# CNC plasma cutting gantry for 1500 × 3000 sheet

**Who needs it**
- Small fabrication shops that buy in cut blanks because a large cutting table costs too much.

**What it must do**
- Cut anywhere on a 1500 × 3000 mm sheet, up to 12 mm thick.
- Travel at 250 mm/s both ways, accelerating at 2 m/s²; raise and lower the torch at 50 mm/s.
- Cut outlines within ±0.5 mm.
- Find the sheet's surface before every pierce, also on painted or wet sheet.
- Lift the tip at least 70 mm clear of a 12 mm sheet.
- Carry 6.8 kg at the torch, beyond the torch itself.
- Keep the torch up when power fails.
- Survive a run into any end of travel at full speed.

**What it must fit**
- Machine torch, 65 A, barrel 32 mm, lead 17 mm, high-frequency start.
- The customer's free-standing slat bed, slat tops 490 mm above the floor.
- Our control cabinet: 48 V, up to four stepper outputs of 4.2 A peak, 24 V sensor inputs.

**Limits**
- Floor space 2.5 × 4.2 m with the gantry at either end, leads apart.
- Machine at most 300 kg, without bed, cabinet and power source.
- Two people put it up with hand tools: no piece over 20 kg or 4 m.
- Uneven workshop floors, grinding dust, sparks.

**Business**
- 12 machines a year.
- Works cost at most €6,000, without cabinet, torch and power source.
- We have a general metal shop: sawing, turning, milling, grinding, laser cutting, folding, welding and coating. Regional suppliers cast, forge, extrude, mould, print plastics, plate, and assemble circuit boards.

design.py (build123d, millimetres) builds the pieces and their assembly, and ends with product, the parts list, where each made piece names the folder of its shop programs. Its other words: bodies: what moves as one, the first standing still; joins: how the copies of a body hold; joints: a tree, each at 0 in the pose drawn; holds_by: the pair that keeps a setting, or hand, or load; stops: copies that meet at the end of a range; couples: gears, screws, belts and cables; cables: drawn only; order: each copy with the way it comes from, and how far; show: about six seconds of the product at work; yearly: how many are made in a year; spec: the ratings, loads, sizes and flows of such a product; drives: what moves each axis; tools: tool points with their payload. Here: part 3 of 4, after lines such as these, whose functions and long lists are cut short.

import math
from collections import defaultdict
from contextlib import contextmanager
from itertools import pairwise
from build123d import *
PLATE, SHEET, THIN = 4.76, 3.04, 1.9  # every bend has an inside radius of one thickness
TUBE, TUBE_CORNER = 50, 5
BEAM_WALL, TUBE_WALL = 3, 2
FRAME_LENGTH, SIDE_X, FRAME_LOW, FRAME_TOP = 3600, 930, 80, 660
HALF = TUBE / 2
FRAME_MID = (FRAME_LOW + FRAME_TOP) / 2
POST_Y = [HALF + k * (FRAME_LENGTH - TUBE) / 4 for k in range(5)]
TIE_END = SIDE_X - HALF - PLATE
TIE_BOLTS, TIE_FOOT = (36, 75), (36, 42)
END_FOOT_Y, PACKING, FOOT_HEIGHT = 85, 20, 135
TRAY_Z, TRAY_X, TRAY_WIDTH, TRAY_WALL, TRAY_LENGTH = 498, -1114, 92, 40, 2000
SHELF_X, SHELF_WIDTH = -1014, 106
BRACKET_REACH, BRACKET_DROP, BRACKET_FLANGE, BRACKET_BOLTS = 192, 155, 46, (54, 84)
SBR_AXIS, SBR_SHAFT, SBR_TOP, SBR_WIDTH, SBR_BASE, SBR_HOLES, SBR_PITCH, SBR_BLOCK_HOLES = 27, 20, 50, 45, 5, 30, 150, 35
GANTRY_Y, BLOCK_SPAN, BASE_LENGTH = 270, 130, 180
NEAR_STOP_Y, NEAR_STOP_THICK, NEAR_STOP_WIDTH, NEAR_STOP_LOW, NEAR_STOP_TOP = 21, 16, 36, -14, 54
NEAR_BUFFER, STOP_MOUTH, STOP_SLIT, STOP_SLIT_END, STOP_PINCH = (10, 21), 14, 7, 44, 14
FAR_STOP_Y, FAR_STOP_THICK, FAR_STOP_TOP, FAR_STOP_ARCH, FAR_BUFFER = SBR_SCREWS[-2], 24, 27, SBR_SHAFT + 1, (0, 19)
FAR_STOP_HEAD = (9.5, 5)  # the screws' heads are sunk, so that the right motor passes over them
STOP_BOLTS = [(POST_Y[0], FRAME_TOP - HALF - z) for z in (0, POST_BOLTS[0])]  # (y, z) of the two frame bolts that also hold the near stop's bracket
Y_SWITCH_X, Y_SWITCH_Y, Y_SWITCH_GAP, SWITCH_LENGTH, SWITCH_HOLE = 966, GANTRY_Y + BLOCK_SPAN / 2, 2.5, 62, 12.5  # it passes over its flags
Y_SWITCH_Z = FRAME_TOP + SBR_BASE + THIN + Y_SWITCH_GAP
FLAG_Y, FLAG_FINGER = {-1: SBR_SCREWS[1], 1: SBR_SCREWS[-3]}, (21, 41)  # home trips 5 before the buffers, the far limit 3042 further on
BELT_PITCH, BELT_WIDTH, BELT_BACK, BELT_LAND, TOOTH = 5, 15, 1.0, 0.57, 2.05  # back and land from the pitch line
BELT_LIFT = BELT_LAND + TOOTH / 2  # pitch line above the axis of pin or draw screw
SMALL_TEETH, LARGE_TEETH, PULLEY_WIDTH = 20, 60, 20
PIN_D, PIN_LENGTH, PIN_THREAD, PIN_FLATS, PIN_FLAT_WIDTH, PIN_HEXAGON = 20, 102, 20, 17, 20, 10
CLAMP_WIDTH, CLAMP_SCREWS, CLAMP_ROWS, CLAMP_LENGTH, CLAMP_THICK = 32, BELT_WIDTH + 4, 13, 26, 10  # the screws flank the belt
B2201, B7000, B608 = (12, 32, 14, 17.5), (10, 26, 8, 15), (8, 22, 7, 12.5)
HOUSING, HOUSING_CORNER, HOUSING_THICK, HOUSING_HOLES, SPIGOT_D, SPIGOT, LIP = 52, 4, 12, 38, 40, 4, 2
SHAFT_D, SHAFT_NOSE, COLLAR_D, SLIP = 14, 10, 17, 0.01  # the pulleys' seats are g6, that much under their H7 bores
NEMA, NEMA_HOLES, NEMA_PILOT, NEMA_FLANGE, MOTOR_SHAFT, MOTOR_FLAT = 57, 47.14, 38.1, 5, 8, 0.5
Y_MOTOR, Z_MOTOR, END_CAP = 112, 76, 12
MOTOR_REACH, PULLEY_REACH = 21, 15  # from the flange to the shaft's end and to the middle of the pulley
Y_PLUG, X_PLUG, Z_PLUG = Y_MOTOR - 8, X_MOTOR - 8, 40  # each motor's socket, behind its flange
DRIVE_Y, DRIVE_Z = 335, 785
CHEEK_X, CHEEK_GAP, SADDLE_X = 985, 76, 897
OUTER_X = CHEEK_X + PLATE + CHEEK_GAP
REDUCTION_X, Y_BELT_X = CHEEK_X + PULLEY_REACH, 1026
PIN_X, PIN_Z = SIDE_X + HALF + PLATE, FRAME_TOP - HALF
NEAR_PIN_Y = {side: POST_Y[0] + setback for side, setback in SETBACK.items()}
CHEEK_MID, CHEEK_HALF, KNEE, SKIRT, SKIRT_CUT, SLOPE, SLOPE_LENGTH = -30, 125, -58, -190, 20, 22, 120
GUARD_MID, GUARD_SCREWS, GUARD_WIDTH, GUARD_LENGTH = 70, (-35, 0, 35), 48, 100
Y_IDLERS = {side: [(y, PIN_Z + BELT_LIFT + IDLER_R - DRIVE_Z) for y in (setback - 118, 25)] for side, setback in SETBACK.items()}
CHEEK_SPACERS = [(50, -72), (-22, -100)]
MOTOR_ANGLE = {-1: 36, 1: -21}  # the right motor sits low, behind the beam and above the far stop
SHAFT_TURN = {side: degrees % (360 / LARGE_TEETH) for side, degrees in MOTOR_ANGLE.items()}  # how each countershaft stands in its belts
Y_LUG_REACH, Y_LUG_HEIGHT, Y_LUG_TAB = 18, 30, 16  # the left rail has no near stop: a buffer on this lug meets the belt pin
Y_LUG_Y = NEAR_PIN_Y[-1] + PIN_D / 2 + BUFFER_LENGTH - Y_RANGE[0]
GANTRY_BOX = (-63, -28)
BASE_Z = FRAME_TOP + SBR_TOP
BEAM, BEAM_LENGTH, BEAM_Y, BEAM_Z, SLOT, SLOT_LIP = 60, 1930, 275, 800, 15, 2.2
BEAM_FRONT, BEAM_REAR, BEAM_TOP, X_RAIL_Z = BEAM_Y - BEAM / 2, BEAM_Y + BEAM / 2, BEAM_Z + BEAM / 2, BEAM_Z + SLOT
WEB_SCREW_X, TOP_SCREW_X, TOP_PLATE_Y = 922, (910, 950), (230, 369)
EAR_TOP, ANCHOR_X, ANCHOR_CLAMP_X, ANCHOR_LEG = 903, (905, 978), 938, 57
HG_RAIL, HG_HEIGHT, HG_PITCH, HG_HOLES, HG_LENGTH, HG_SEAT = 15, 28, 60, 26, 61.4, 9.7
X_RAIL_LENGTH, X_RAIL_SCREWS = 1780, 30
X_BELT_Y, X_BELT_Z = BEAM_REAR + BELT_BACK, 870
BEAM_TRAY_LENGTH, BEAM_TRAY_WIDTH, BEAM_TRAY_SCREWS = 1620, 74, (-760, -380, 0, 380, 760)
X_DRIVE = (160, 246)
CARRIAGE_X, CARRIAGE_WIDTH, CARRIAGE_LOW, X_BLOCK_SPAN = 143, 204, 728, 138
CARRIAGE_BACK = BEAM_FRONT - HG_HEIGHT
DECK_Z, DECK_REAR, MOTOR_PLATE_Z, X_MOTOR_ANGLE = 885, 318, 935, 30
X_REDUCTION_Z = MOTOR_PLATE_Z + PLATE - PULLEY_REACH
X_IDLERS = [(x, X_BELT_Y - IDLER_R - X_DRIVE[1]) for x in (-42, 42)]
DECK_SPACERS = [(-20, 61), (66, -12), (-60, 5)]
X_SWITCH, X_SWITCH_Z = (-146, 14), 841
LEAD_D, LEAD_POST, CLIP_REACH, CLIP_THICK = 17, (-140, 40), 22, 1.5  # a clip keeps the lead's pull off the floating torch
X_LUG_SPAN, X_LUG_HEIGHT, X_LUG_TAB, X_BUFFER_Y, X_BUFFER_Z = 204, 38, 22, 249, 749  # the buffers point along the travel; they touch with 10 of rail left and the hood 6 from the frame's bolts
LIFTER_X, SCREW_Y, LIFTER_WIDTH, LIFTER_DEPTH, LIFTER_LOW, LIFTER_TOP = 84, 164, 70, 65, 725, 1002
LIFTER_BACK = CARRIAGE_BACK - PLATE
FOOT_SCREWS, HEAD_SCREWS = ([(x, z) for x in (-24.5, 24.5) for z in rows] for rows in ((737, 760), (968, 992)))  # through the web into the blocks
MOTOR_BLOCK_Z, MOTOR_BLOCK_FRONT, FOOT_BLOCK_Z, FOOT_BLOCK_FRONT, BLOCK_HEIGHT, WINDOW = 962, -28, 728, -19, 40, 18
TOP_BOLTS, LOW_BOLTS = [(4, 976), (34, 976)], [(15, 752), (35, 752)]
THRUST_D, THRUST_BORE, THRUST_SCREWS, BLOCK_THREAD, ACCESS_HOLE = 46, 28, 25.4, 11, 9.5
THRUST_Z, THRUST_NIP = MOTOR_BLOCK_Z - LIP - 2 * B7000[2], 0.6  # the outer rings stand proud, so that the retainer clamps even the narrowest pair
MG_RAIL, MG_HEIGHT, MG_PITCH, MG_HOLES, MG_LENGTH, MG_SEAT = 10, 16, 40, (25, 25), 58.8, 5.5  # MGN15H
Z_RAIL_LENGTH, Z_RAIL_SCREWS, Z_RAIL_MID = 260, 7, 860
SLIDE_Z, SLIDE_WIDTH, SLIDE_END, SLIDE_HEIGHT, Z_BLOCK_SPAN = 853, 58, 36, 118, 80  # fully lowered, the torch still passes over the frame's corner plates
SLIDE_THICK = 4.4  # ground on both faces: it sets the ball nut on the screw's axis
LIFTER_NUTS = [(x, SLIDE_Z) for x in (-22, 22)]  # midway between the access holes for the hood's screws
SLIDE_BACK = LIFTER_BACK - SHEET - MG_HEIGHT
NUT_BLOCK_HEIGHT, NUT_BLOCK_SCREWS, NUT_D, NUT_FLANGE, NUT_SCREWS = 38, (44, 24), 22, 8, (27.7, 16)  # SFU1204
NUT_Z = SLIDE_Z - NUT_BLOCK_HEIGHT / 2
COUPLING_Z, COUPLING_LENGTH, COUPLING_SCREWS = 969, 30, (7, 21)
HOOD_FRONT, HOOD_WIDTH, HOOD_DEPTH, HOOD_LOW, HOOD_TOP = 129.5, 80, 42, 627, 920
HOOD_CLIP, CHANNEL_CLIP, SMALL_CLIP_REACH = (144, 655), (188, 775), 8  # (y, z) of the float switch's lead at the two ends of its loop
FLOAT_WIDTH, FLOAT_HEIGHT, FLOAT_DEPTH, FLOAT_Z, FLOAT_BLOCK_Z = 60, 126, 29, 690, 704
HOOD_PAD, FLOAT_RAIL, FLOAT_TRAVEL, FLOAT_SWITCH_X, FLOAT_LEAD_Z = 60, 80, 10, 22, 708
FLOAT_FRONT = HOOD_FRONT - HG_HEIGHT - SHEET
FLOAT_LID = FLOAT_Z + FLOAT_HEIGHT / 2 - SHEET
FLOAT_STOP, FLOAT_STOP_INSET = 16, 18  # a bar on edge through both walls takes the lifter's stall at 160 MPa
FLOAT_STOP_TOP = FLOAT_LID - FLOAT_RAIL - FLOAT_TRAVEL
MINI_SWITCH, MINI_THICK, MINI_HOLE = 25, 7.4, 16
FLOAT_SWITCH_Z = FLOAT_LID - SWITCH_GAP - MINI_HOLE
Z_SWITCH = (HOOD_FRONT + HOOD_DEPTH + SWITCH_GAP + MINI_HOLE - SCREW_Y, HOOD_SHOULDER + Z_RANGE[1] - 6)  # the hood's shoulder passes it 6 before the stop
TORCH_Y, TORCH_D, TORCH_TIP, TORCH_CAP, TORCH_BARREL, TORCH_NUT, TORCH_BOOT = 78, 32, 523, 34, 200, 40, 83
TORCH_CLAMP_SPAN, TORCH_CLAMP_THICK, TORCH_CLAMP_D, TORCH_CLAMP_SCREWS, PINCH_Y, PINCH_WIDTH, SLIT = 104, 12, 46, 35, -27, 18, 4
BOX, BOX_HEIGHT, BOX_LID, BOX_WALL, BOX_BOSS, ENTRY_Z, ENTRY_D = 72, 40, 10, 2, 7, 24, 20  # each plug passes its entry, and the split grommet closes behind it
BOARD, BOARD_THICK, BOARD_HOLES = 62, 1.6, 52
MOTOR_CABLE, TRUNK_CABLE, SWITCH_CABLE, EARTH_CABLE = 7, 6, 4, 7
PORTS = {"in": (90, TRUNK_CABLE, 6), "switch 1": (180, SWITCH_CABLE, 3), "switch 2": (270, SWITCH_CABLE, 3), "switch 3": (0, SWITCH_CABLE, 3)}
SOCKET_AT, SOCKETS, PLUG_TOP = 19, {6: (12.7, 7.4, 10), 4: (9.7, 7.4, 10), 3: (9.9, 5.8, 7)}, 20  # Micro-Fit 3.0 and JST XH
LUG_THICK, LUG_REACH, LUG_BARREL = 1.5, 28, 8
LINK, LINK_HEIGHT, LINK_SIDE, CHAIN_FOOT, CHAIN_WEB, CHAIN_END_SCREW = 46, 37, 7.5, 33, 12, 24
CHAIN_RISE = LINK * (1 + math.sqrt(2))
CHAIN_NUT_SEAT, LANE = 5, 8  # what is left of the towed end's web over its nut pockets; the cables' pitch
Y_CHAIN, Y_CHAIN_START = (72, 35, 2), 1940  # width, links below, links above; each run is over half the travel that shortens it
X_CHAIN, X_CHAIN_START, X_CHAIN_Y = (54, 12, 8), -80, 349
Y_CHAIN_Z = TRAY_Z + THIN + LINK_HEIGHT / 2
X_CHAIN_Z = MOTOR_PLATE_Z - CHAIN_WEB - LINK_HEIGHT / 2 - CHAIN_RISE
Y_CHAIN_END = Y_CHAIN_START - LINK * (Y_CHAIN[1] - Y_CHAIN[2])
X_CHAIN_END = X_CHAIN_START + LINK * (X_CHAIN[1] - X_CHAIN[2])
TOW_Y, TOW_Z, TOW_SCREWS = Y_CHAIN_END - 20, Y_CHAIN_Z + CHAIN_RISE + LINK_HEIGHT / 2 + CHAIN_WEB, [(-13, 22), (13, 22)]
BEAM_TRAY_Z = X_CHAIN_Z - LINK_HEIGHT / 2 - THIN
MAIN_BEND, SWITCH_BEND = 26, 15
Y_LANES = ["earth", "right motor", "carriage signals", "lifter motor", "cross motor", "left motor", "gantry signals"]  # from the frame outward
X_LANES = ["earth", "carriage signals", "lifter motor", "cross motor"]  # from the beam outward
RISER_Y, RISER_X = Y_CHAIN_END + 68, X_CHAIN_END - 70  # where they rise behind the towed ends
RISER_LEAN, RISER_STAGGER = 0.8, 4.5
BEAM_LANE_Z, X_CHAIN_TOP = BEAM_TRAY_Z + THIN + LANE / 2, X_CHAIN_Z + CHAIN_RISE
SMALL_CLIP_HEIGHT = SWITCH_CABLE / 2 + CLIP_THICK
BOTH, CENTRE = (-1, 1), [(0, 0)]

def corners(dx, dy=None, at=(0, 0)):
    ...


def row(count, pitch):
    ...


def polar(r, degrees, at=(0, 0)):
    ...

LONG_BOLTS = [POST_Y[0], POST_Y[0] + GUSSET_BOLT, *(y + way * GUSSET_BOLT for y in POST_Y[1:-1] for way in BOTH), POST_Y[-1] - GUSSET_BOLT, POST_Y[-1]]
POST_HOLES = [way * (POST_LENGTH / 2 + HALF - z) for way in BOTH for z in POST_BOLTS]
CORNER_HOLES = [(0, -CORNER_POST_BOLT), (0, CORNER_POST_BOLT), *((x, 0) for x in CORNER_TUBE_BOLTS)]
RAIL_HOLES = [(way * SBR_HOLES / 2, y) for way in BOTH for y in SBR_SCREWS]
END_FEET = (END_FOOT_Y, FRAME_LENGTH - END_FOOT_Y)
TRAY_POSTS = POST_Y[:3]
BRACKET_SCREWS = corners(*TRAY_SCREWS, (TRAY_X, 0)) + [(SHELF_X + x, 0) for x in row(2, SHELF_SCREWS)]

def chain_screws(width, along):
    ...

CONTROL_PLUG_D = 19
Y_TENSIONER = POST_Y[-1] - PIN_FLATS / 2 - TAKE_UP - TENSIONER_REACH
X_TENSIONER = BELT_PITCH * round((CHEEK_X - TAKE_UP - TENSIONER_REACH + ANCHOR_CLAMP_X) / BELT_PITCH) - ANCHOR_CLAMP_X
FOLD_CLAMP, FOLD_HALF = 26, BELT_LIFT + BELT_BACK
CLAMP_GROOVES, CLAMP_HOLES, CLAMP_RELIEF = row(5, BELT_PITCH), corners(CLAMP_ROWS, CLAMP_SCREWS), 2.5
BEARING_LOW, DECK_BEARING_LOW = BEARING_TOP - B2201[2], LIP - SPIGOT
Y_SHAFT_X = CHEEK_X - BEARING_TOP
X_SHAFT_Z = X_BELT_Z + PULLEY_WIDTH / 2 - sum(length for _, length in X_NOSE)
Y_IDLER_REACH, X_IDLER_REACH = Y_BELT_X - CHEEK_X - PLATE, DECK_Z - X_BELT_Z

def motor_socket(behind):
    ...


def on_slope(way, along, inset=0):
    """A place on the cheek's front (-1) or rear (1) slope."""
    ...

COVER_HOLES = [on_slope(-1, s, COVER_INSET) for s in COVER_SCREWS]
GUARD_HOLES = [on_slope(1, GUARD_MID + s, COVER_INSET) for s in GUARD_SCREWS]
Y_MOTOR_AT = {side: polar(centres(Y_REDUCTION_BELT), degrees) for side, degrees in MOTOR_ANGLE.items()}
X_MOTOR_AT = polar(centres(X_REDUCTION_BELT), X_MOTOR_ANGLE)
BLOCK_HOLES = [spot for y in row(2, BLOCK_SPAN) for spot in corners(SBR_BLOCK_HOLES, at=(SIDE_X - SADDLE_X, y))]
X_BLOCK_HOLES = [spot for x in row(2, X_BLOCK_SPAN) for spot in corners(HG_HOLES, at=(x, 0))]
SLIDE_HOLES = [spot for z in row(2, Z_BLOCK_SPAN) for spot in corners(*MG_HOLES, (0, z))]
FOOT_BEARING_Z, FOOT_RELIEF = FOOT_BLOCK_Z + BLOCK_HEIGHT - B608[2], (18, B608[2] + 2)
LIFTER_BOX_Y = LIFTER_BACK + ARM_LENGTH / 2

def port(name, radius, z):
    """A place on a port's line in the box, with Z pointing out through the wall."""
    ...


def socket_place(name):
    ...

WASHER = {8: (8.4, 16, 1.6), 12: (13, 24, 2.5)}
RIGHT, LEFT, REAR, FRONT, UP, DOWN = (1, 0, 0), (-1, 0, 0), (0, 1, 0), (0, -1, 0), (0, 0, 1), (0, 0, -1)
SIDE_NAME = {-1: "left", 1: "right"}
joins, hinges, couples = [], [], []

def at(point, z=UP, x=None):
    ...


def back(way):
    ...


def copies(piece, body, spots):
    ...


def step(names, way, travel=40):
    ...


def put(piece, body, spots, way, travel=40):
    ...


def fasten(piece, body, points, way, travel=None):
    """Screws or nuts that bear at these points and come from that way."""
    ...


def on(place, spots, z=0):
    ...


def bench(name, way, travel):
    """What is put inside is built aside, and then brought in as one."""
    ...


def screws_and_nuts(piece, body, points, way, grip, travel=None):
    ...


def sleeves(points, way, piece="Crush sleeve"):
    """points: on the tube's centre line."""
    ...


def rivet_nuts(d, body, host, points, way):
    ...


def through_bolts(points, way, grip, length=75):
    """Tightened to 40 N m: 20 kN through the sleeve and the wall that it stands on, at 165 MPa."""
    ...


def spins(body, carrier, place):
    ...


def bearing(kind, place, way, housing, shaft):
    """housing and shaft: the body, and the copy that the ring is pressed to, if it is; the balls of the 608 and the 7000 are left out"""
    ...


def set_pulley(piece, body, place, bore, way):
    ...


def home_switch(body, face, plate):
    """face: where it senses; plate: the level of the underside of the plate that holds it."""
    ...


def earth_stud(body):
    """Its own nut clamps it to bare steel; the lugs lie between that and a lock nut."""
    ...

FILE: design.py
def build_frame():
    low, high, wall = FRAME_LOW + HALF, FRAME_TOP - HALF, FRAME_LOW + TUBE
    ends = [(side * SIDE_X, y) for side in BOTH for y in END_FEET]
    mids = [(side * (TIE_END - TIE_FOOT[0]), y - TIE_FOOT[1]) for side in BOTH for y in POST_Y[1:-1]]
    packing = put("Packing block", "frame", [Pos(*foot, 0) for foot in ends + mids], UP)
    feet = put("Levelling foot", "frame", [Pos(*foot, PACKING) for foot in ends + mids], UP)
    joins.extend([foot, pad, "rests"] for foot, pad in zip(feet, packing))
    put("Nut M12", "frame", [at((*foot, FRAME_LOW), DOWN) for foot in ends] + [at((*foot, wall), DOWN) for foot in mids], UP, 100)
    put("Stringer", "frame", [Pos(side * SIDE_X, 0, low) for side in BOTH], UP, 100)
    sleeves([(*foot, low) for foot in ends], UP)
    put("Washer M12", "frame", [Pos(*foot, wall) for foot in ends], UP)
    put("Nut M12", "frame", [Pos(*foot, wall + WASHER[12][2]) for foot in ends], UP)
    for piece, end, tray in (("Post", False, False), ("End post", True, False), ("Tray post", False, True), ("Tray end post", True, True)):
        put(piece, "frame", [Pos(side * SIDE_X, y, FRAME_MID) for side in BOTH for y in POST_Y if (y not in POST_Y[1:-1], side < 0 and y in TRAY_POSTS) == (end, tray)], UP)
    beams = put("Side beam", "frame", [Pos(side * SIDE_X, 0, high) for side in BOTH], UP)
    side_holes = [(y, z) for y in LONG_BOLTS for z in (low, high)] + [(y, FRAME_MID + z) for y in POST_Y for z in POST_HOLES]
    for side in BOTH:
        sleeves([(side * SIDE_X, y, z) for y, z in side_holes if z < high], LEFT)
        sleeves([(side * SIDE_X, y, high) for y in LONG_BOLTS], LEFT, "Beam sleeve")
        for face in (side, -side):
            gussets = defaultdict(list)
            for y in POST_Y:
                for z, rise in ((low, 1), (high, -1)):
                    way = -1 if y == POST_Y[-1] else 1
                    piece = "Pin gusset" if (side, face, y, z) == (1, 1, POST_Y[0], high) else "Post gusset" if y in POST_Y[1:-1] else "Corner gusset"
                    gussets[piece].append(at((side * SIDE_X + face * (HALF + PLATE / 2), y, z), (way * rise, 0, 0), (0, way, 0)) * Pos(Z=-PLATE / 2))
            for piece, spots in gussets.items():
                put(piece, "frame", spots, (face, 0, 0), 10)
            if "Pin gusset" in gussets:
                fasten("Belt pin", "frame", [(PIN_X, NEAR_PIN_Y[side], high)], RIGHT)
                fasten("Cap screw M10x25", "frame", [(SIDE_X + HALF - BEAM_WALL, NEAR_PIN_Y[side], high)], LEFT, 75)
    put("Floor tie", "frame", [Pos(0, y, low) for y in POST_Y[1:-1]], REAR, 200)
    for side in BOTH:
        pins = [spot for spot in ((NEAR_PIN_Y[side], high), (POST_Y[-1], high)) if spot in side_holes]
        bolts = [spot for spot in side_holes if spot not in pins and (side < 0 or spot not in STOP_BOLTS)]  # those two wait for the near stop's bracket
        sleeves([(side * (TIE_END - x), y, low) for x in TIE_BOLTS for y in POST_Y[1:-1]], UP)
        tied = [(y, z) for y, z in bolts if y in POST_Y[1:-1] and z < FRAME_MID]
        put("Tie bracket", "frame", [at((side * TIE_END, y, wall), UP, (-side, 0, 0)) for y in POST_Y[1:-1]], UP)
        put("Nut M12", "frame", [Pos(x, y, wall + PLATE) for x, y in mids if x * side > 0], UP)
        through_bolts([(side * PIN_X, *spot) for spot in bolts if spot not in tied], (side, 0, 0), TUBE + 2 * PLATE)
        through_bolts([(side * PIN_X, *spot) for spot in tied], (side, 0, 0), TUBE + 3 * PLATE)
        through_bolts([(side * (TIE_END - x), y, wall + PLATE) for x in TIE_BOLTS for y in POST_Y[1:-1]], UP, TUBE + PLATE, 70)
        put("Belt pin", "frame", [at((side * PIN_X, *spot), (side, 0, 0)) for spot in pins], (side, 0, 0))  # all but the right side's near one
        fasten("Flange bolt M10x75", "frame", [(side * TIE_END, *spot) for spot in pins], (-side, 0, 0))
    for y, out in ((POST_Y[0], -1), (POST_Y[-1], 1)):
        put("Cross tube", "frame", [Pos(0, y, FRAME_MID)], (0, out, 0), 60)
        sleeves([(side * (SIDE_X - x), y, FRAME_MID + z) for side in BOTH for x, z in CORNER_HOLES], FRONT)
        for face in BOTH:
            put("Corner plate", "frame", [at((side * SIDE_X, y + face * HALF, FRAME_MID), (0, face, 0), (-side, 0, 0)) for side in BOTH], (0, face, 0))
        through_bolts([(side * (SIDE_X - x), y + out * (HALF + PLATE), FRAME_MID + z) for side in BOTH for x, z in CORNER_HOLES], (0, out, 0), TUBE + 2 * PLATE)
    for side, beam in zip(BOTH, beams):
        rivet_nuts(5, "frame", beam, [(side * SIDE_X + x, y, FRAME_TOP) for x, y in RAIL_HOLES], UP)
    put("Long rail", "frame", [Pos(side * SIDE_X, 0, FRAME_TOP) for side in BOTH], UP)
    foot, flags = FRAME_TOP + SBR_BASE, {(side * (SIDE_X + SBR_HOLES / 2), y): (side, way) for side in BOTH for way, y in FLAG_Y.items()}
    screws = [(side * SIDE_X + x, y) for side in BOTH for x, y in RAIL_HOLES]
    fasten("Button screw M5x16", "frame", [(x, y, foot) for x, y in screws if y != FAR_STOP_Y and (x, y) not in flags], UP)
    for spot, (side, way) in flags.items():
        put("Limit flag" if way > 0 else "Switch flag", "frame", [at((*spot, foot + THIN / 2), (0, 0, side * way), (side, 0, 0)) * Pos(Z=-THIN / 2)], (side, 0, 0))
    fasten("Button screw M5x20", "frame", [(*spot, foot + THIN) for spot in flags], UP)
    for y in row(2, BLOCK_SPAN)[::-1]:
        put("Long block", "gantry", [Pos(side * SIDE_X, GANTRY_Y + y, FRAME_TOP) for side in BOTH], FRONT, 380)


def build_stops():
    shaft = FRAME_TOP + SBR_AXIS
    far = [at((side * SIDE_X, FAR_STOP_Y + FAR_STOP_THICK / 2, shaft), FRONT) for side in BOTH]
    put("Far stop", "frame", far, UP)
    fasten("Cap screw M5x60", "frame", [spot for stop in far for spot in on(stop, [(x, FAR_STOP_TOP - FAR_STOP_HEAD[1]) for x in row(2, SBR_HOLES)], FAR_STOP_THICK / 2)], UP)
    put("Buffer", "frame", [stop * Pos(*FAR_BUFFER, FAR_STOP_THICK) for stop in far], FRONT)
    near = at((SIDE_X, NEAR_STOP_Y - NEAR_STOP_THICK / 2, shaft), REAR, LEFT)
    joins.append([*put("Near stop", "frame", [near], FRONT), "Long rail-2", "clamp"])
    screws_and_nuts("Cap screw M5x45", "frame", on(near, [(NEAR_STOP_WIDTH / 2, STOP_PINCH)], NEAR_STOP_THICK / 2), LEFT, NEAR_STOP_WIDTH)
    put("Buffer", "frame", [near * Pos(*NEAR_BUFFER, NEAR_STOP_THICK)], REAR)
    put("Stop bracket", "frame", [at((SIDE_X - HALF - 2 * PLATE, *STOP_BOLTS[0]), RIGHT)], LEFT, 60)
    through_bolts([(PIN_X, *spot) for spot in STOP_BOLTS], RIGHT, TUBE + 3 * PLATE)


def build_tray():
    face, floor = -SIDE_X - HALF, TRAY_Z + THIN
    bolts = [(face - SHEET, y, TRAY_Z - z) for y in TRAY_POSTS for z in BRACKET_BOLTS]
    sleeves([(-SIDE_X, y, z) for _, y, z in bolts], LEFT)
    put("Tray bracket", "frame", [at((face, y - BRACKET_FLANGE / 2, TRAY_Z), REAR, LEFT) for y in TRAY_POSTS], LEFT)
    through_bolts(bolts, LEFT, TUBE + SHEET, 70)
    earth_stud("frame")
    put("Shelf", "frame", [Pos(SHELF_X - SHELF_WIDTH / 2, 0, TRAY_Z)], LEFT, 220)
    for piece in ("Front chain tray", "Rear chain tray"):
        put(piece, "frame", [Pos(TRAY_X, 0, TRAY_Z)], UP)
    screws_and_nuts("Button screw M5x12", "frame", [(x, post + y, floor) for x, y in BRACKET_SCREWS for post in TRAY_POSTS], UP, THIN + SHEET)


def build_tensioner(body, line):
    """line: at the clamp, on the draw screw's axis, X toward that screw and Z toward the belt's back."""
    up = tuple(line.z_axis.direction)
    put("Belt tensioner", body, [line * Pos(Z=TOOTH / 2)], back(up))
    put("Clamp bar", body, [line * Pos(x, 0, FOLD_HALF) for x in row(2, CLAMP_ROWS)], up)
    put("Cap screw M4x14", body, [line * Pos(*spot, FOLD_HALF + SHEET) for spot in CLAMP_HOLES], up, 14)


def build_long_belt(side):
    x, fold = side * Y_BELT_X, at((side * Y_BELT_X, NEAR_PIN_Y[side] + FOLD_CLAMP, PIN_Z), UP, REAR)
    with bench(f"{SIDE_NAME[side]} belt", (side, 0, 0), 60):
        put(f"{SIDE_NAME[side].title()} belt", "frame", [at((x, NEAR_PIN_Y[side], PIN_Z), RIGHT)], UP)
        put("Tapped bar", "frame", [fold * Pos(Z=-FOLD_HALF - PLATE)], DOWN)
        put("Clamp bar", "frame", [fold * Pos(Z=FOLD_HALF)], UP)
        fasten("Cap screw M4x14", "frame", on(fold, [(0, y) for y in row(2, CLAMP_SCREWS)], FOLD_HALF + SHEET), UP)
        build_tensioner("frame", at((x, Y_TENSIONER, PIN_Z), UP, REAR))
    put("Nut M8", "frame", [at((x, POST_Y[-1] - PIN_FLATS / 2, PIN_Z), FRONT)], UP)
    fasten("Hex bolt M8x50", "frame", [(x, POST_Y[-1] + PIN_FLATS / 2, PIN_Z)], REAR)


def on_cheek(side, x, spots=((0, 0),)):
    return [(side * x, DRIVE_Y + y, DRIVE_Z + z) for y, z in spots]


def build_saddle(side):
    """The end carriage's plates key into each other, and are TIG welded at the tabs and by short stitches, turn about, so that they don't pull."""
    name, out, inward = SIDE_NAME[side], (side, 0, 0), (-side, 0, 0)

    def laid(y, z, normal, x=SADDLE_X):
        return at((side * x, y, z), tuple(side * v for v in normal), out) * Pos(Z=-PLATE / 2)

    def upright(x, y, z):
        return at((side * (x + PLATE / 2) - PLATE / 2, y, z), RIGHT)

    with bench(f"{name} saddle", UP, 150):
        base, = put("Saddle base", "gantry", [laid(GANTRY_Y, BASE_Z + PLATE / 2, UP)], UP)
        web, = put("Saddle web", "gantry", [laid(BEAM_FRONT - PLATE / 2, BEAM_Z, FRONT)], UP)
        rib, = put("Stop rib", "gantry", [upright(SADDLE_X, BEAM_FRONT, BASE_Z + PLATE)], inward)
        top, = put("Saddle top", "gantry", [laid(GANTRY_Y, BEAM_TOP + PLATE / 2, UP)], UP)
        cheek, = put(f"{name.title()} cheek", "gantry", [upright(CHEEK_X, DRIVE_Y, DRIVE_Z)], out)
        if side < 0:
            anchor, = put("Anchor angle", "gantry", [at((-ANCHOR_X[1], BEAM_REAR, X_BELT_Z), FRONT)], UP)
            joins.append([*put("Long buffer lug", "gantry", [laid(Y_LUG_Y + PLATE / 2, PIN_Z, FRONT, CHEEK_X + PLATE)], out), cheek, "weld"])
            fasten("Buffer", "gantry", [(-CHEEK_X - PLATE - Y_LUG_REACH / 2, Y_LUG_Y, PIN_Z)], FRONT)
        else:
            anchor, = put("Saddle rib", "gantry", [laid(BEAM_FRONT - PLATE / 2, BEAM_TOP + PLATE, FRONT)], inward, 100)
            joins.append([anchor, cheek, "weld"])
        put("Cheek spacer", "gantry", [at(spot, out) for spot in on_cheek(side, CHEEK_X + PLATE, CHEEK_SPACERS)], out)
        fasten("Flange bolt M6x12", "gantry", on_cheek(side, CHEEK_X, CHEEK_SPACERS), inward)
        for end, spot in zip(("front", "rear"), on_cheek(side, CHEEK_X + PLATE, Y_IDLERS[side])):
            build_idler(f"{name} {end} idler", "gantry", "Y", f"{name.title()} belt-1", "Long", at(spot, out), Y_IDLER_REACH, 60)
        home_switch("gantry", (side * Y_SWITCH_X, Y_SWITCH_Y, Y_SWITCH_Z), BASE_Z)
    joins.extend([a, b, "weld"] for a, b in ((base, cheek), (web, cheek), (top, cheek), (web, base), (web, top), (rib, web), (rib, base), (anchor, top)))
    fasten("Cap screw M6x14", "gantry", [(side * (SADDLE_X + x), GANTRY_Y + y, BASE_Z + PLATE) for x, y in BLOCK_HOLES], UP)


def build_beam():
    rail = [(x, BEAM_FRONT, X_RAIL_Z) for x in row(X_RAIL_SCREWS, HG_PITCH)]
    webs = [(side * WEB_SCREW_X, BEAM_FRONT, BEAM_Z + way * SLOT) for side in BOTH for way in BOTH]
    tops = [(side * x, BEAM_Y + way * SLOT, BEAM_TOP) for side in BOTH for x in TOP_SCREW_X for way in BOTH]
    tray = [(x, BEAM_REAR, X_RAIL_Z) for x in BEAM_TRAY_SCREWS]

    def shifted(points, way, by):
        return [Vector(point) + Vector(way) * by for point in points]

    with bench("beam", REAR, 160):
        put("Cross beam", "gantry", [Pos(0, BEAM_Y, BEAM_Z)], UP)
        for piece, points, way in (("Rail slot nut", rail, FRONT), ("Beam slot nut", webs, FRONT), ("Beam slot nut", tops, UP), ("Beam slot nut", tray, REAR)):
            for side in BOTH:
                put(piece, "gantry", [at(point, way) for point in shifted(points, way, -SLOT_LIP) if (point.X > 0) == (side > 0)], (side, 0, 0), BEAM_LENGTH / 2 + 10)
        put("Cross rail", "gantry", [at((0, BEAM_FRONT, X_RAIL_Z), FRONT, UP)], FRONT)
        fasten("Cap screw M4x16", "gantry", shifted(rail, FRONT, HG_SEAT), FRONT)
        put("Cross block", "carriage", [at((CARRIAGE_X + x, BEAM_FRONT, X_RAIL_Z), FRONT, UP) for x in row(2, X_BLOCK_SPAN)], RIGHT, 900)
    fasten("Flange bolt M6x12", "gantry", shifted(webs, FRONT, PLATE), FRONT)
    fasten("Hex bolt M6x12", "gantry", shifted(tops, UP, PLATE), UP)
    return shifted(tray, REAR, THIN)


def build_idler(name, carrier, axis, belt, kind, plate, reach, screw):
    """plate: where the spacer bears, Z toward the idler."""
    out, middle = tuple(plate.z_axis.direction), plate * Pos(Z=reach)
    put(f"Cap screw M8x{screw}", carrier, [plate * at((0, 0, -PLATE), DOWN)], back(out), screw + 2)
    put(f"{kind} idler spacer", carrier, [plate], out, screw)
    with bench(name, out, 35):
        wheel, = put("Idler", name, [middle], out)
        for z in (-B608[2], 0):
            bearing("Small", middle * Pos(Z=z), out, (name, wheel), (carrier, None))
    put("Nylock nut M8", carrier, [middle * Pos(Z=B608[2])], out, 14)
    spins(name, carrier, middle)
    couples.append({"follows": name, "drive": axis, "between": [wheel, belt], "friction": True})


MOTOR_FACES = {**{SIDE_NAME[side]: at(on_cheek(side, CHEEK_X, [Y_MOTOR_AT[side]])[0], (side, 0, 0), (0, -side, 0)) for side in BOTH},
               "cross": Pos(*X_DRIVE) * at((*X_MOTOR_AT, MOTOR_PLATE_Z + PLATE), DOWN, LEFT), "lifter": at((LIFTER_X, SCREW_Y, LIFTER_TOP), DOWN, RIGHT)}
MOTOR_PLUGS = {name: face * motor_socket(behind) for (name, face), behind in zip(MOTOR_FACES.items(), (Y_PLUG, Y_PLUG, X_PLUG, Z_PLUG))}


def build_motor(name, piece, carrier, face, phase):
    """face: the motor's flange; phase: how the rotor stands."""
    out, turning = tuple(face.z_axis.direction), at(face.position, tuple(face.z_axis.direction), phase)
    with bench(name, back(out), 40):
        step(copies(piece, carrier, [face]) + copies(f"{piece} rotor", name, [turning]), out)
        wheel = set_pulley("Motor pulley", name, turning * Pos(Z=PULLEY_REACH), MOTOR_SHAFT, out)
    screws_and_nuts("Cap screw M5x16", carrier, on(face, corners(NEMA_HOLES), -NEMA_FLANGE), back(out), NEMA_FLANGE + PLATE, Y_MOTOR + 20)
    spins(name, carrier, face)
    return wheel


def couple_drive(axis, sense, shaft, motor, wheels, belt, loop, closed):
    drive, large, small = wheels
    couples.append({"follows": shaft, "drive": axis, "ratio": sense * 360 / (SMALL_TEETH * BELT_PITCH), "between": [drive, belt], "belt": loop})
    couples.append({"follows": motor, "drive": shaft, "ratio": LARGE_TEETH / SMALL_TEETH, "between": [small, large], "belt": closed})

def build_long_drive(side):
    name, out, inward, belt = SIDE_NAME[side], (side, 0, 0), (-side, 0, 0), f"{SIDE_NAME[side].title()} belt-1"
    shaft, motor, outside = f"{name} countershaft", f"{name} rotor", OUTER_X + PLATE

    def points(x, spots=((0, 0),)):
        return on_cheek(side, x, spots)

    def axial(x, way=out):
        return at(points(x)[0], way)

    def keyed(x):
        return axial(x) * Rot(Z=side * SHAFT_TURN[side])

    def housing(x, way):
        put("Bearing housing", "gantry", [axial(x, way)], way, 110)
        fasten("Cap screw M5x16", "gantry", on(axial(x, way), corners(HOUSING_HOLES), HOUSING_THICK), way, 100)

    small = build_motor(motor, "Long motor", "gantry", MOTOR_FACES[name], (0, *polar(1, MOTOR_ANGLE[side] + 180 / SMALL_TEETH)))
    housing(CHEEK_X, inward)
    with bench(shaft, out, 60):
        spindle, = put("Long countershaft", shaft, [keyed(Y_SHAFT_X)], out)
        large = set_pulley("Large pulley", shaft, keyed(REDUCTION_X), SHAFT_D, inward)
        drive = set_pulley("Long drive pulley", shaft, keyed(Y_BELT_X), SHAFT_D, out)
        for x, way in ((CHEEK_X, inward), (outside, out)):
            bearing("Shaft", axial(x, way) * Pos(Z=BEARING_LOW), way, ("gantry", None), (shaft, spindle))
    spins(shaft, "gantry", axial(Y_BELT_X))
    closed, = put("Long reduction belt", "gantry", [axial(REDUCTION_X, RIGHT) * Rot(Z=MOTOR_ANGLE[side])], "wound")  # slipped over both pulleys while the motor is loose
    loop, = put(f"{name.title()} belt loop", "gantry", [axial(Y_BELT_X, RIGHT)], "threaded")
    couple_drive("Y", 1, shaft, motor, (drive, large, small), belt, loop, closed)
    with bench(f"{name} front cover", out, 40):
        cover, = put("Front cover", "gantry", [at(points(OUTER_X - CHEEK_GAP / 2, [on_slope(-1, 0)])[0], (0, *polar(1, -SLOPE)), LEFT)], out)
        for x, way in ((CHEEK_X + PLATE, inward), (OUTER_X, out)):
            rivet_nuts(6, "gantry", cover, points(x, COVER_HOLES), way)
    fasten("Hex bolt M6x20", "gantry", points(CHEEK_X, COVER_HOLES), inward, 110)
    with bench(f"{name} outer cheek", out, 60):
        put("Outer cheek", "gantry", [axial(OUTER_X + PLATE / 2, RIGHT) * Pos(Z=-PLATE / 2)], out)
        housing(outside, out)
        with bench(f"{name} rear guard", inward, 40):
            guard, = put("Rear guard", "gantry", [at(points(OUTER_X, [on_slope(1, GUARD_MID)])[0], (0, *polar(1, 180 + SLOPE)), inward)], inward)
            rivet_nuts(6, "gantry", guard, points(OUTER_X, GUARD_HOLES), out)
        fasten("Hex bolt M6x20", "gantry", points(outside, GUARD_HOLES), out)
    fasten("Flange bolt M6x12", "gantry", points(outside, CHEEK_SPACERS), out)
    fasten("Hex bolt M6x20", "gantry", points(outside, COVER_HOLES), out)


def build_carriage():
    shaft, motor, deck_top, roof = "cross countershaft", "cross rotor", DECK_Z + PLATE, MOTOR_PLATE_Z + PLATE
    upright = at((CARRIAGE_X, CARRIAGE_BACK, X_RAIL_Z), FRONT)

    def level(z, spot=(0, 0), way=UP, x=RIGHT):
        return at((X_DRIVE[0] + spot[0], X_DRIVE[1] + spot[1], z), way, x)

    def housing(piece, z):
        put(piece, "carriage", [level(z)], UP)
        fasten("Cap screw M5x16", "carriage", on(level(z), corners(HOUSING_HOLES), HOUSING_THICK), UP)

    with bench("cross carriage", FRONT, 180):
        plate, = put("Carriage plate", "carriage", [upright], UP)
        lugs = [at((CARRIAGE_X + way * (X_LUG_SPAN / 2 - PLATE), CARRIAGE_BACK, X_BUFFER_Z), (way, 0, 0)) for way in BOTH]
        for piece, spots in (("Carriage deck", [level(DECK_Z)]), ("Cross buffer lug", lugs)):
            joins.extend([name, plate, "weld"] for name in put(piece, "carriage", spots, REAR))  # TIG, at the tabs from the front and by stitches from behind
        for lug in lugs:
            put("Buffer", "carriage", [lug * Pos(X_BUFFER_Y - CARRIAGE_BACK, 0, PLATE)], tuple(lug.z_axis.direction))
        earth_stud("carriage")
        home_switch("carriage", tuple(level(X_SWITCH_Z, X_SWITCH).position), DECK_Z)
        for piece, bolt, spots in (("Deck spacer", "Flange bolt M6x12", DECK_SPACERS), ("Lead post", "Hex bolt M6x16", [LEAD_POST])):
            put(piece, "carriage", [level(deck_top, spot) for spot in spots], UP)
            fasten(bolt, "carriage", on(level(DECK_Z), spots), DOWN)
        for end, spot in zip(("left", "right"), X_IDLERS):
            build_idler(f"cross {end} idler", "carriage", "X", "Cross belt-1", "Cross", level(DECK_Z, spot, DOWN), X_IDLER_REACH, 40)
        housing("Deck housing", deck_top)
        with bench(shaft, UP, 50):
            spindle, = put("Cross countershaft", shaft, [level(X_SHAFT_Z)], UP)
            large = set_pulley("Large pulley", shaft, level(X_REDUCTION_Z), SHAFT_D, UP)
            for z, way in ((deck_top + DECK_BEARING_LOW, DOWN), (roof + BEARING_LOW, UP)):
                bearing("Shaft", level(z), way, ("carriage", None), (shaft, spindle))
        drive = set_pulley("Cross drive pulley", shaft, level(X_BELT_Z), SHAFT_NOSE, DOWN)
        put("Nylock nut M8", shaft, [level(X_BELT_Z - PULLEY_WIDTH / 2, way=DOWN)], DOWN, 15)
        spins(shaft, "carriage", level(X_BELT_Z))
        with bench("cross motor plate", UP, 40):
            put("Motor plate", "carriage", [level(MOTOR_PLATE_Z)], UP)
            housing("Bearing housing", roof)
            small = build_motor(motor, "Cross motor", "carriage", MOTOR_FACES["cross"], (*polar(1, X_MOTOR_ANGLE), 0))
            closed, = put("Cross reduction belt", "carriage", [level(X_REDUCTION_Z) * Rot(Z=X_MOTOR_ANGLE)], "wound")  # hung slack on the motor's pulley
        fasten("Flange bolt M6x12", "carriage", on(level(roof), DECK_SPACERS), UP)
        put("Lead clip", "carriage", [level(MOTOR_PLATE_Z, LEAD_POST)], UP)
        fasten("Hex bolt M6x12", "carriage", on(level(MOTOR_PLATE_Z), [LEAD_POST], CLIP_THICK), UP)
    fasten("Sunk screw M4x10", "carriage", on(upright, X_BLOCK_HOLES, PLATE), FRONT)
    line = X_BELT_Y + BELT_LIFT
    with bench("cross belt", REAR, 40):
        put("Cross belt", "gantry", [at((0, line, X_BELT_Z), DOWN)], UP)
        build_tensioner("gantry", at((X_TENSIONER, line, X_BELT_Z), FRONT))
    clamp = at((-ANCHOR_CLAMP_X, X_BELT_Y + BELT_LAND, X_BELT_Z), FRONT)
    put("Belt clamp", "gantry", [clamp], REAR)
    fasten("Cap screw M4x16", "gantry", on(clamp, CLAMP_HOLES, BELT_LAND + BELT_BACK + PLATE), FRONT)
    loop, = put("Cross belt loop", "carriage", [level(X_BELT_Z, way=DOWN)], "threaded")
    put("Nut M8", "gantry", [at((CHEEK_X, line, X_BELT_Z), LEFT)], UP)
    put("Washer M8", "gantry", [at((CHEEK_X + PLATE, line, X_BELT_Z), RIGHT)], RIGHT)
    fasten("Hex bolt M8x40", "gantry", [(CHEEK_X + PLATE + WASHER[8][2], line, X_BELT_Z)], RIGHT)
    couple_drive("X", -1, shaft, motor, (drive, large, small), "Cross belt-1", loop, closed)


CABLE_CLIPS = {body: at((LIFTER_X + width / 2, y + SMALL_CLIP_REACH, z), RIGHT) for body, width, (y, z) in (("carriage", LIFTER_WIDTH, CHANNEL_CLIP), ("slide", HOOD_WIDTH, HOOD_CLIP))}


def build_lifter():
    screw, wall = "lifter screw", LIFTER_BACK - SHEET
    hood_back, foot_top = at((LIFTER_X, HOOD_FRONT, HOOD_LOW), REAR, LEFT), FOOT_BLOCK_Z + BLOCK_HEIGHT

    def axial(z):
        return Pos(LIFTER_X, SCREW_Y, z)

    def facing(y, z):
        return at((LIFTER_X, y, z), FRONT)

    def hanging(z):
        return at((LIFTER_X, SCREW_Y, z), DOWN)

    def stop_pad(body, z, holder):
        joins.append([*put("Stop pad", body, [axial(z)], UP, 140), holder, "glue"])  # self-adhesive

    with bench("lifter", FRONT, 100):
        body, = put("Lifter channel", "carriage", [facing(LIFTER_BACK, LIFTER_LOW)], UP)
        joins.append([*put("Box arm", "carriage", [at((LIFTER_X, LIFTER_BOX_Y, LIFTER_TOP), DOWN)], REAR), body, "weld"])  # TIG
        rivet_nuts(5, "carriage", body, [(LIFTER_X + x, LIFTER_BACK, z) for x, z in LIFTER_NUTS], REAR)
        put("Lifter rail", "carriage", [facing(wall, Z_RAIL_MID)], FRONT, 70)
        fasten("Cap screw M3x10", "carriage", on(facing(wall, Z_RAIL_MID), [(0, z) for z in row(Z_RAIL_SCREWS, MG_PITCH)], MG_SEAT), FRONT)
        put("Lifter block", "slide", [facing(wall, SLIDE_Z + z) for z in row(2, Z_BLOCK_SPAN)], UP, 220)
        put("Slide plate", "slide", [facing(SLIDE_BACK, SLIDE_Z)], FRONT, 60)
        fasten("Sunk screw M3x8", "slide", on(facing(SLIDE_BACK, SLIDE_Z), SLIDE_HOLES, SLIDE_THICK), FRONT)
        with bench("screw drive", FRONT, 70):
            step(copies("Ball screw", screw, [axial(FOOT_BEARING_Z) * Rot(Z=-90)]) + copies("Ball nut", "slide", [axial(NUT_Z)]), UP)
            stop_pad("slide", NUT_Z + NUT_BLOCK_HEIGHT, *put("Nut block", "slide", [axial(NUT_Z)], UP, 160))
            put("Stop disc", "slide", [hanging(NUT_Z - NUT_FLANGE)], DOWN, 100)
            fasten("Sunk screw M4x20", "slide", on(hanging(NUT_Z - NUT_FLANGE), corners(*NUT_SCREWS), PLATE), DOWN)
            put("Bearing retainer", "carriage", [hanging(THRUST_Z)], UP, 50)
            with bench("thrust bearing", UP, 40):
                put("Thrust housing", "carriage", [axial(THRUST_Z + THRUST_NIP)], UP)
                for z in (B7000[2], 0):
                    bearing("Thrust", axial(THRUST_Z + z), DOWN, ("carriage", None), (screw, None))
            put("Lock nut", screw, [axial(THRUST_Z + 2 * B7000[2])], UP)  # closes the matched pair's inner rings, which sets its preload
            put("Motor block", "carriage", [axial(MOTOR_BLOCK_Z)], UP)
            fasten("Sunk screw M3x30", "carriage", on(hanging(THRUST_Z), corners(THRUST_SCREWS), PLATE), DOWN)  # with the nut run down the screw, out of the driver's way
            with bench("screw foot", DOWN, 20):
                foot, = put("Foot block", "carriage", [axial(FOOT_BLOCK_Z)], UP)
                bearing("Small", axial(FOOT_BEARING_Z), UP, ("carriage", None), (screw, "Ball screw-1"))
                stop_pad("carriage", foot_top, foot)
        fasten("Hex bolt M6x12", "carriage", [(LIFTER_X - LIFTER_WIDTH / 2, SCREW_Y + y, z) for y, z in TOP_BOLTS + LOW_BOLTS], LEFT)
        fasten("Cap screw M5x12", "carriage", [(LIFTER_X + x, LIFTER_BACK, z) for x, z in HEAD_SCREWS], REAR)
        put("Coupling", screw, [axial(COUPLING_Z) * Rot(Z=-90)], UP)
        step([copies(piece, "carriage", [MOTOR_FACES["lifter"]])[0] for piece in ("Lifter motor", "Lifter motor flange", "Lifter motor cap")]
             + copies("Lifter motor rotor", screw, [axial(LIFTER_TOP) * at((0, 0, 0), DOWN, FRONT)]), UP)
        fasten("Cap screw M4x12", "carriage", on(axial(LIFTER_TOP), corners(NEMA_HOLES), NEMA_FLANGE), UP)
        put("Set screw M5x6", screw, [facing(SCREW_Y - MOTOR_SHAFT / 2 + MOTOR_FLAT - 6, COUPLING_Z + z) for z in COUPLING_SCREWS], FRONT)
        spins(screw, "carriage", axial(THRUST_Z))
        with bench("hood", FRONT, 50):
            joins.append([*put("Lifter hood", "slide", [hood_back], UP), *put("Hood pad", "slide", [facing(HOOD_FRONT + SHEET + PLATE, SLIDE_Z)], REAR), "weld"])  # TIG
            rail = facing(HOOD_FRONT, FLOAT_LID - FLOAT_RAIL / 2)
            put("Float rail", "slide", [rail], FRONT)
            screws_and_nuts("Cap screw M4x20", "slide", on(rail, [(0, z) for z in row(2, HG_PITCH)], HG_SEAT), FRONT, HG_SEAT + SHEET)  # their play sets the float switch's gap
        fasten("Cap screw M5x60", "slide", on(facing(SLIDE_BACK, SLIDE_Z), corners(*NUT_BLOCK_SCREWS)), REAR, 85)
        put("Float block", "torch", [facing(HOOD_FRONT, FLOAT_BLOCK_Z)], DOWN, 110)
        for body, point, way in (("carriage", (LIFTER_X + LIFTER_WIDTH / 2, SCREW_Y + Z_SWITCH[0], Z_SWITCH[1]), RIGHT), ("slide", (LIFTER_X + FLOAT_SWITCH_X, HOOD_FRONT, FLOAT_SWITCH_Z), FRONT)):
            put("Mini switch", body, [at(point, way, FRONT if way == RIGHT else UP)], way)
            fasten("Cap screw M3x12", body, [Vector(point) + Vector(way) * MINI_THICK], way)
        for body, clip in CABLE_CLIPS.items():
            put("Cable clip", body, [clip], RIGHT)
            put("Cap screw M3x6", body, [clip * Pos(Z=CLIP_THICK)], RIGHT)
        with bench("floating head", FRONT, 40):
            box, = put("Float box", "torch", [at((LIFTER_X, FLOAT_FRONT, FLOAT_Z), REAR, LEFT)], UP)
            joins.append([*put("Float stop", "torch", [at((LIFTER_X, FLOAT_FRONT + FLOAT_STOP_INSET, FLOAT_STOP_TOP), REAR, LEFT)], RIGHT, 70), box, "weld"])  # TIG, ground flush
            clamps = put("Torch clamp", "torch", [Pos(LIFTER_X, TORCH_Y, FLOAT_Z + z) for z in row(2, TORCH_CLAMP_SPAN)], FRONT)
            fasten("Cap screw M4x12", "torch", on(facing(FLOAT_FRONT + SHEET, FLOAT_Z), corners(TORCH_CLAMP_SCREWS, TORCH_CLAMP_SPAN)), REAR)
        fasten("Button screw M4x8", "torch", on(facing(FLOAT_FRONT, FLOAT_BLOCK_Z), corners(HG_HOLES)), FRONT)
    fasten("Cap screw M5x16", "carriage", [(LIFTER_X + x, CARRIAGE_BACK, z) for x, z in LIFTER_NUTS + FOOT_SCREWS], REAR)
    step([copies(f"Torch {part}", "torch", [Pos(LIFTER_X, TORCH_Y, TORCH_TIP)])[0] for part in ("barrel", "nozzle", "shield", "nut", "boot")], UP, 240)
    joins.extend([clamp, "Torch barrel-1", "clamp"] for clamp in clamps)
    screws_and_nuts("Cap screw M4x25", "torch", [(LIFTER_X - PINCH_WIDTH / 2, TORCH_Y + PINCH_Y, FLOAT_Z + z) for z in row(2, TORCH_CLAMP_SPAN)], LEFT, PINCH_WIDTH)
    couples.append({"follows": screw, "drive": "Z", "ratio": -360 / 4, "between": ["Ball screw-1", "Ball nut-1"], "unit": True})


BOX_PLACES = {"gantry": at((-OUTER_X - PLATE, DRIVE_Y + GANTRY_BOX[0], DRIVE_Z + GANTRY_BOX[1]), LEFT, DOWN), "carriage": Pos(LIFTER_X, LIFTER_BOX_Y, LIFTER_TOP)}


def build_box(body):
    place = BOX_PLACES[body]
    out, board_top = tuple(place.z_axis.direction), place * Pos(Z=BOX_BOSS + BOARD_THICK)
    sockets = [({6: "Trunk", 3: "Signal"}[poles], board_top * socket_place(name)) for name, (*_, poles) in PORTS.items()]
    with bench(f"{body} box", out, 60):
        box, = put("Junction box", body, [place], out)
        for name, (_, cable, _) in PORTS.items():
            entry = place * port(name, BOX / 2, ENTRY_Z)
            size = "Blind" if (body, name) == ("gantry", "switch 1") else {TRUNK_CABLE: "Medium", SWITCH_CABLE: "Small"}[cable]  # one port is spare
            joins.append([*put(f"{size} grommet", body, [entry], tuple(entry.z_axis.direction), 10), box, "snap"])
    with bench(f"{body} board", out, 45):
        board, = put("Distribution board", body, [place * Pos(Z=BOX_BOSS)], out)
        joins.extend([name, board, "solder"] for name in step([copies(f"{kind} socket", body, [spot])[0] for kind, spot in sockets], out))
    put("Cap screw M3x12", body, [board_top * Pos(*spot) for spot in corners(BOARD_HOLES)], out)
    step([copies(f"{kind} plug", body, [spot])[0] for kind, spot in sockets], out)
    put("Junction lid", body, [place * Pos(Z=BOX_HEIGHT)], out)


def build_chains():
    long, cross = at((TRAY_X, Y_CHAIN_START, Y_CHAIN_Z), LEFT, FRONT), at((X_CHAIN_START, X_CHAIN_Y, X_CHAIN_Z), FRONT)
    for name, place, (width, below, above), fixed, towing, thick, screw in (("Long", long, Y_CHAIN, "frame", "gantry", SHEET, 14), ("Cross", cross, X_CHAIN, "gantry", "carriage", PLATE, 16)):
        end = place * Pos(LINK * (below - above), CHAIN_RISE)
        put(f"{name} chain", fixed, [place], "threaded")  # laid link by link into its tray
        screws_and_nuts("Button screw M4x12", fixed, [(place * Pos(x, 3 - LINK_HEIGHT / 2, z)).position for x, z in chain_screws(width, -CHAIN_FOOT)], UP, 3 + THIN)
        top, spots = LINK_HEIGHT / 2 + CHAIN_WEB, chain_screws(width, -CHAIN_END_SCREW)
        with bench(f"{name.lower()} chain end", back(tuple(place.x_axis.direction)), 60):
            put(f"{name} chain end", towing, [end], UP)
            put("Nylock nut M4", towing, [end * at((x, top - CHAIN_NUT_SEAT, z), FRONT) for x, z in spots], DOWN)
        if name == "Long":
            put("Tow bracket", towing, [at((-OUTER_X - PLATE, TOW_Y, TOW_Z), UP, LEFT)], LEFT, 90)
            fasten("Cap screw M5x8", towing, [(-OUTER_X - PLATE - SHEET, TOW_Y + y, TOW_Z + z) for y, z in TOW_SCREWS], LEFT)
        fasten(f"Cap screw M4x{screw}", towing, [(end * Pos(x, top + thick, z)).position for x, z in spots], UP)


build_frame()
build_stops()
build_tray()
for each_side in BOTH:
    build_long_belt(each_side)
    build_saddle(each_side)
beam_tray_screws = build_beam()
earth_stud("gantry")
for each_side in BOTH:
    build_long_drive(each_side)
build_carriage()
build_lifter()
put("Beam tray", "gantry", [at((0, BEAM_REAR, BEAM_TRAY_Z), UP, REAR)], REAR)
fasten("Button screw M6x10", "gantry", beam_tray_screws, REAR)
build_chains()
for each_body in BOX_PLACES:
    build_box(each_body)
for each_motor, each_plug in MOTOR_PLUGS.items():
    put("Motor plug", "gantry" if each_motor in SIDE_NAME.values() else "carriage", [each_plug], tuple(each_plug.z_axis.direction), 12)


# ---- Cables: points as (body, place, direction)
def run(body, *points):
    return [[body, [round(v, 2) for v in point], [round(v, 3) for v in Vector(way).normalized()]] for point, way in points]


def reverse(points):
    return [[body, point, list(back(way))] for body, point, way in points[::-1]]


def bends(body, radius, *path):
    """The bends of a cable that runs straight from corner to corner of the path, and its end."""
    path, spots = [Vector(corner) for corner in path], []
    ways = [(b - a).normalized() for a, b in pairwise(path)]
    for corner, (u, v) in zip(path[1:], pairwise(ways)):
        half = math.radians(u.get_angle(v)) / 2
        reach, inset = radius * math.tan(half), radius / math.cos(half) - radius
        spots += [(corner - u * reach, u), (corner + (v - u).normalized() * inset, u + v), (corner + v * reach, v)]
    return run(body, *spots, (path[-1], ways[-1]))


def beside(points, across, above):
    """One cable of a bundle that sets out toward the rear."""
    right, result = Vector(RIGHT), []
    for body, point, way in points:
        right = (right - Vector(way) * right.dot(Vector(way))).normalized()
        result += run(body, (Vector(point) + right * across + right.cross(Vector(way)) * above, way))
    return result


def box_entry(body, name, lead):
    """The corner so far outside a box's grommet, and the plug on the board."""
    return [(BOX_PLACES[body] * port(name, r, ENTRY_Z)).position for r in (BOX / 2 + lead, SOCKET_AT + SOCKETS[PORTS[name][2]][1] / 2)]


def motor_entry(name, lead=MAIN_BEND + 2):
    return on(MOTOR_PLUGS[name], CENTRE, PLUG_TOP + lead) + on(MOTOR_PLUGS[name], CENTRE, PLUG_TOP)


def lug_entry(lug, lead=MAIN_BEND + 2):
    return on(lug, [(LUG_REACH + lead, 0), (LUG_REACH, 0)], LUG_BARREL / 2)


def leaving(body, radius, entry, *path):
    corner, start = entry
    return run(body, (start, corner - start)) + bends(body, radius, start, corner, *path)


def lane_x(name):
    return TRAY_X - row(len(Y_LANES), LANE)[Y_LANES.index(name)]


def lane_y(name):
    return X_CHAIN_Y + row(len(X_LANES), LANE)[X_LANES.index(name)]


def long_chain_run(name, *path):
    """Through the long chain, and up behind its towed end to the path."""
    x, bend, r = lane_x(name), Y_CHAIN_START - LINK * (Y_CHAIN[1] - 0.5), CHAIN_RISE / 2
    top, end = Y_CHAIN_Z + CHAIN_RISE, Y_CHAIN_END + CHAIN_FOOT
    return (run("frame", ((x, Y_CHAIN_START, Y_CHAIN_Z), FRONT), ((x, bend, Y_CHAIN_Z), FRONT), ((x, bend - r, Y_CHAIN_Z + r), UP), ((x, bend, top), REAR))
            + run("gantry", ((x, end, top), REAR)) + bends("gantry", MAIN_BEND, (x, end, top), (x, Vector(path[0]).Y, top), *path))


def riser(name, z):
    """The cables lean in behind the cheeks, the outer ones further back."""
    return lane_x(name) + RISER_LEAN * (z - Y_CHAIN_Z - CHAIN_RISE), RISER_Y + RISER_STAGGER * Y_LANES.index(name), z


def to_beam(name, y):
    """Over the belt and the rail with its far stop, and onto the beam's tray at y."""
    k = Y_LANES.index(name)
    top = riser(name, BEAM_LANE_Z + LANE * (k - 1))
    return top, (-940 + 4 * k, *top[1:]), (-860 + 4 * k, y, BEAM_LANE_Z)


def cross_chain_run(name, *path):
    """Along the beam's tray, through the cross chain, and on along the path."""
    y, bend, r = lane_y(name), X_CHAIN_START + LINK * (X_CHAIN[1] - 0.5), CHAIN_RISE / 2
    end = (X_CHAIN_END, y, X_CHAIN_TOP)
    return (run("gantry", ((X_CHAIN_START - 50, y, X_CHAIN_Z), RIGHT), ((bend, y, X_CHAIN_Z), RIGHT), ((bend + r, y, X_CHAIN_Z + r), UP), ((bend, y, X_CHAIN_TOP), LEFT))
            + run("carriage", (end, LEFT)) + bends("carriage", MAIN_BEND, end, *path))


def from_cabinet(name):
    """From its plug on the floor, in the tied bundle, to the open end of the tray."""
    k = Y_LANES.index(name)
    end = FLOOR_END * Pos(0, row(len(Y_LANES), CONTROL_PLUG_D + 3)[FLOOR_ORDER[k]])
    if name == "earth":
        lug = end * at((0, 0, LUG_REACH), RIGHT, DOWN)
        put("Earth lug", "frame", [lug], UP)
        tip = lug_entry(lug)[1]
    else:
        put("Control plug", "frame", [end * Pos(CONTROL_PLUG_D / 2)], UP)
        tip = (end * Pos(CONTROL_PLUG_D / 2)).position
    return reverse(beside(BUNDLE, *BUNDLE_SECTION[k]) + run("frame", (tip, end.z_axis.direction)))


def to_carriage(name, *path):
    y = lane_y(name)
    return (from_cabinet(name) + long_chain_run(name, *to_beam(name, y), (X_CHAIN_START - 150, y, BEAM_LANE_Z))
            + cross_chain_run(name, (RISER_X, y, X_CHAIN_TOP), (RISER_X, y, path[0]), *path[1:]))


def to_home_switch(side, lead=SWITCH_BEND + 2):
    return [(side * Y_SWITCH_X, Y_SWITCH_Y, Y_SWITCH_Z + SWITCH_LENGTH + z) for z in (lead, 0)]


def in_clip(body, clip, reach, height, way):
    """Straight through a P-clip."""
    return run(body, *[(on(clip, [(-reach, 0)], height)[0] + Vector(way) * along, way) for along in (-7, 7)])


def cable(d, *runs):
    return {"d": d, "finish": "black rubber", "through": [point for points in runs for point in points]}


BUNDLE = bends("frame", 50, (TRAY_X, TRAY_LENGTH, Y_CHAIN_Z), (TRAY_X, 2095, Y_CHAIN_Z), (-1205, 2095, Y_CHAIN_Z), (-1274, 2095, 200), (-1345, 2070, 11), (-1469, 1714, 11), (-1572, 1479, 11))
BUNDLE_SECTION = [polar(r * (MOTOR_CABLE + 0.3), 20 + 60 * k) for r, k in ((1, 0), (1, 5), (1, 1), (0, 0), (1, 4), (1, 2), (1, 3))]
FLOOR_END, FLOOR_ORDER = at((-1636, 1330, 0), (-0.43, -1, 0), UP), (6, 4, 5, 3, 1, 2, 0)  # the plugs for the cabinet
TORCH_PLUG = at((1290, 2800, 23), REAR)  # at the power source
put("Torch plug", "frame", [TORCH_PLUG], UP)
LEAD_CLIP = Pos(*X_DRIVE, MOTOR_PLATE_Z) * Pos(*LEAD_POST)
FLOAT_LEAD, LOOP_X, LOOP_Z = (LIFTER_X + FLOAT_SWITCH_X, HOOD_FRONT - MINI_THICK / 2), LIFTER_X + HOOD_WIDTH / 2 + SMALL_CLIP_HEIGHT, 590

# Supplies, all from the separate cabinet, where the mains and both rails are fused:
#   48 V, 12 A: four stepper drivers of 4.2 A peak, set to 3 A. Each motor has a screened chain cable 4 x 0.5 mm2 of its own, with 5 A plugs.
#   24 V, 0.2 A: five inductive switches of 15 mA and the two boards' lamps. Each board has a screened chain cable 6 x 0.25 mm2 (24 V, 0 V twice, three signals),
#   and filters each signal for an input of its own. All screens are earthed at the cabinet, through the plugs' shells.
#   The latching stop button on the cabinet drops the 48 V contactor and the torch relay together. There are no brakes, encoders or fans.
#   Earth: 10 mm2 leads, which bear the whole cutting current, are bolted from the shop's earth bar to studs on frame, gantry and carriage; they pass no plug.
#   The torch lead brings 65 A, the pilot wire and air at 5 bar from the separate power source; its work lead is clamped to the sheet on the separate bed.
#   It passes no chain: it hangs from a hook and a running balancer on the shop's ceiling, which belong to the building
#   The cables are tied to each other and to both ends of each chain, where they bend at 7.9 diameters or more; the ties are left out
cables = [
    # left, right, cross and lifter motors
    cable(MOTOR_CABLE, from_cabinet("left motor"), long_chain_run("left motor", riser("left motor", 848), *motor_entry("left", 42))),
    cable(MOTOR_CABLE, from_cabinet("right motor"), long_chain_run("right motor", *to_beam("right motor", BEAM_REAR + 12.5), (830, BEAM_REAR + 12.5, BEAM_LANE_Z), *motor_entry("right"))),
    cable(MOTOR_CABLE, to_carriage("cross motor", 1000, (120, lane_y("cross motor"), 1000), *motor_entry("cross"))),
    cable(MOTOR_CABLE, to_carriage("lifter motor", 1010, (160, 320, 1036), *motor_entry("lifter"))),
    # signals of the gantry and of the carriage
    cable(TRUNK_CABLE, from_cabinet("gantry signals"), long_chain_run("gantry signals", (lane_x("gantry signals"), RISER_Y, 684), (-1094.5, 208, 684), *box_entry("gantry", "in", 28))),
    cable(TRUNK_CABLE, to_carriage("carriage signals", 985, *box_entry("carriage", "in", 28))),
    # left and right home switches
    cable(SWITCH_CABLE, leaving("gantry", SWITCH_BEND, box_entry("gantry", "switch 3", 20), (-1085, 450, 712), (-Y_SWITCH_X, 450, 747), *to_home_switch(-1))),
    cable(SWITCH_CABLE, leaving("gantry", SWITCH_BEND, box_entry("gantry", "switch 2", 150), (-935, 458, 757), (-865, BEAM_REAR + 6, BEAM_LANE_Z), (830, BEAM_REAR + 6, BEAM_LANE_Z),
                                (900, Y_SWITCH_Y, 750), *to_home_switch(1))),
    # cross and lifter home switches
    cable(SWITCH_CABLE, leaving("carriage", SWITCH_BEND, box_entry("carriage", "switch 1", 36), *[(X_DRIVE[0] + X_SWITCH[0], X_DRIVE[1] + X_SWITCH[1], X_SWITCH_Z + SWITCH_LENGTH + z) for z in (70, 0)])),
    cable(SWITCH_CABLE, leaving("carriage", SWITCH_BEND, box_entry("carriage", "switch 2", 17), (130, 197, LIFTER_TOP + ENTRY_Z),
                                *[(LIFTER_X + (LIFTER_WIDTH + MINI_THICK) / 2, SCREW_Y + Z_SWITCH[0] + MINI_SWITCH - MINI_HOLE + y, Z_SWITCH[1]) for y in (22, 0)])),
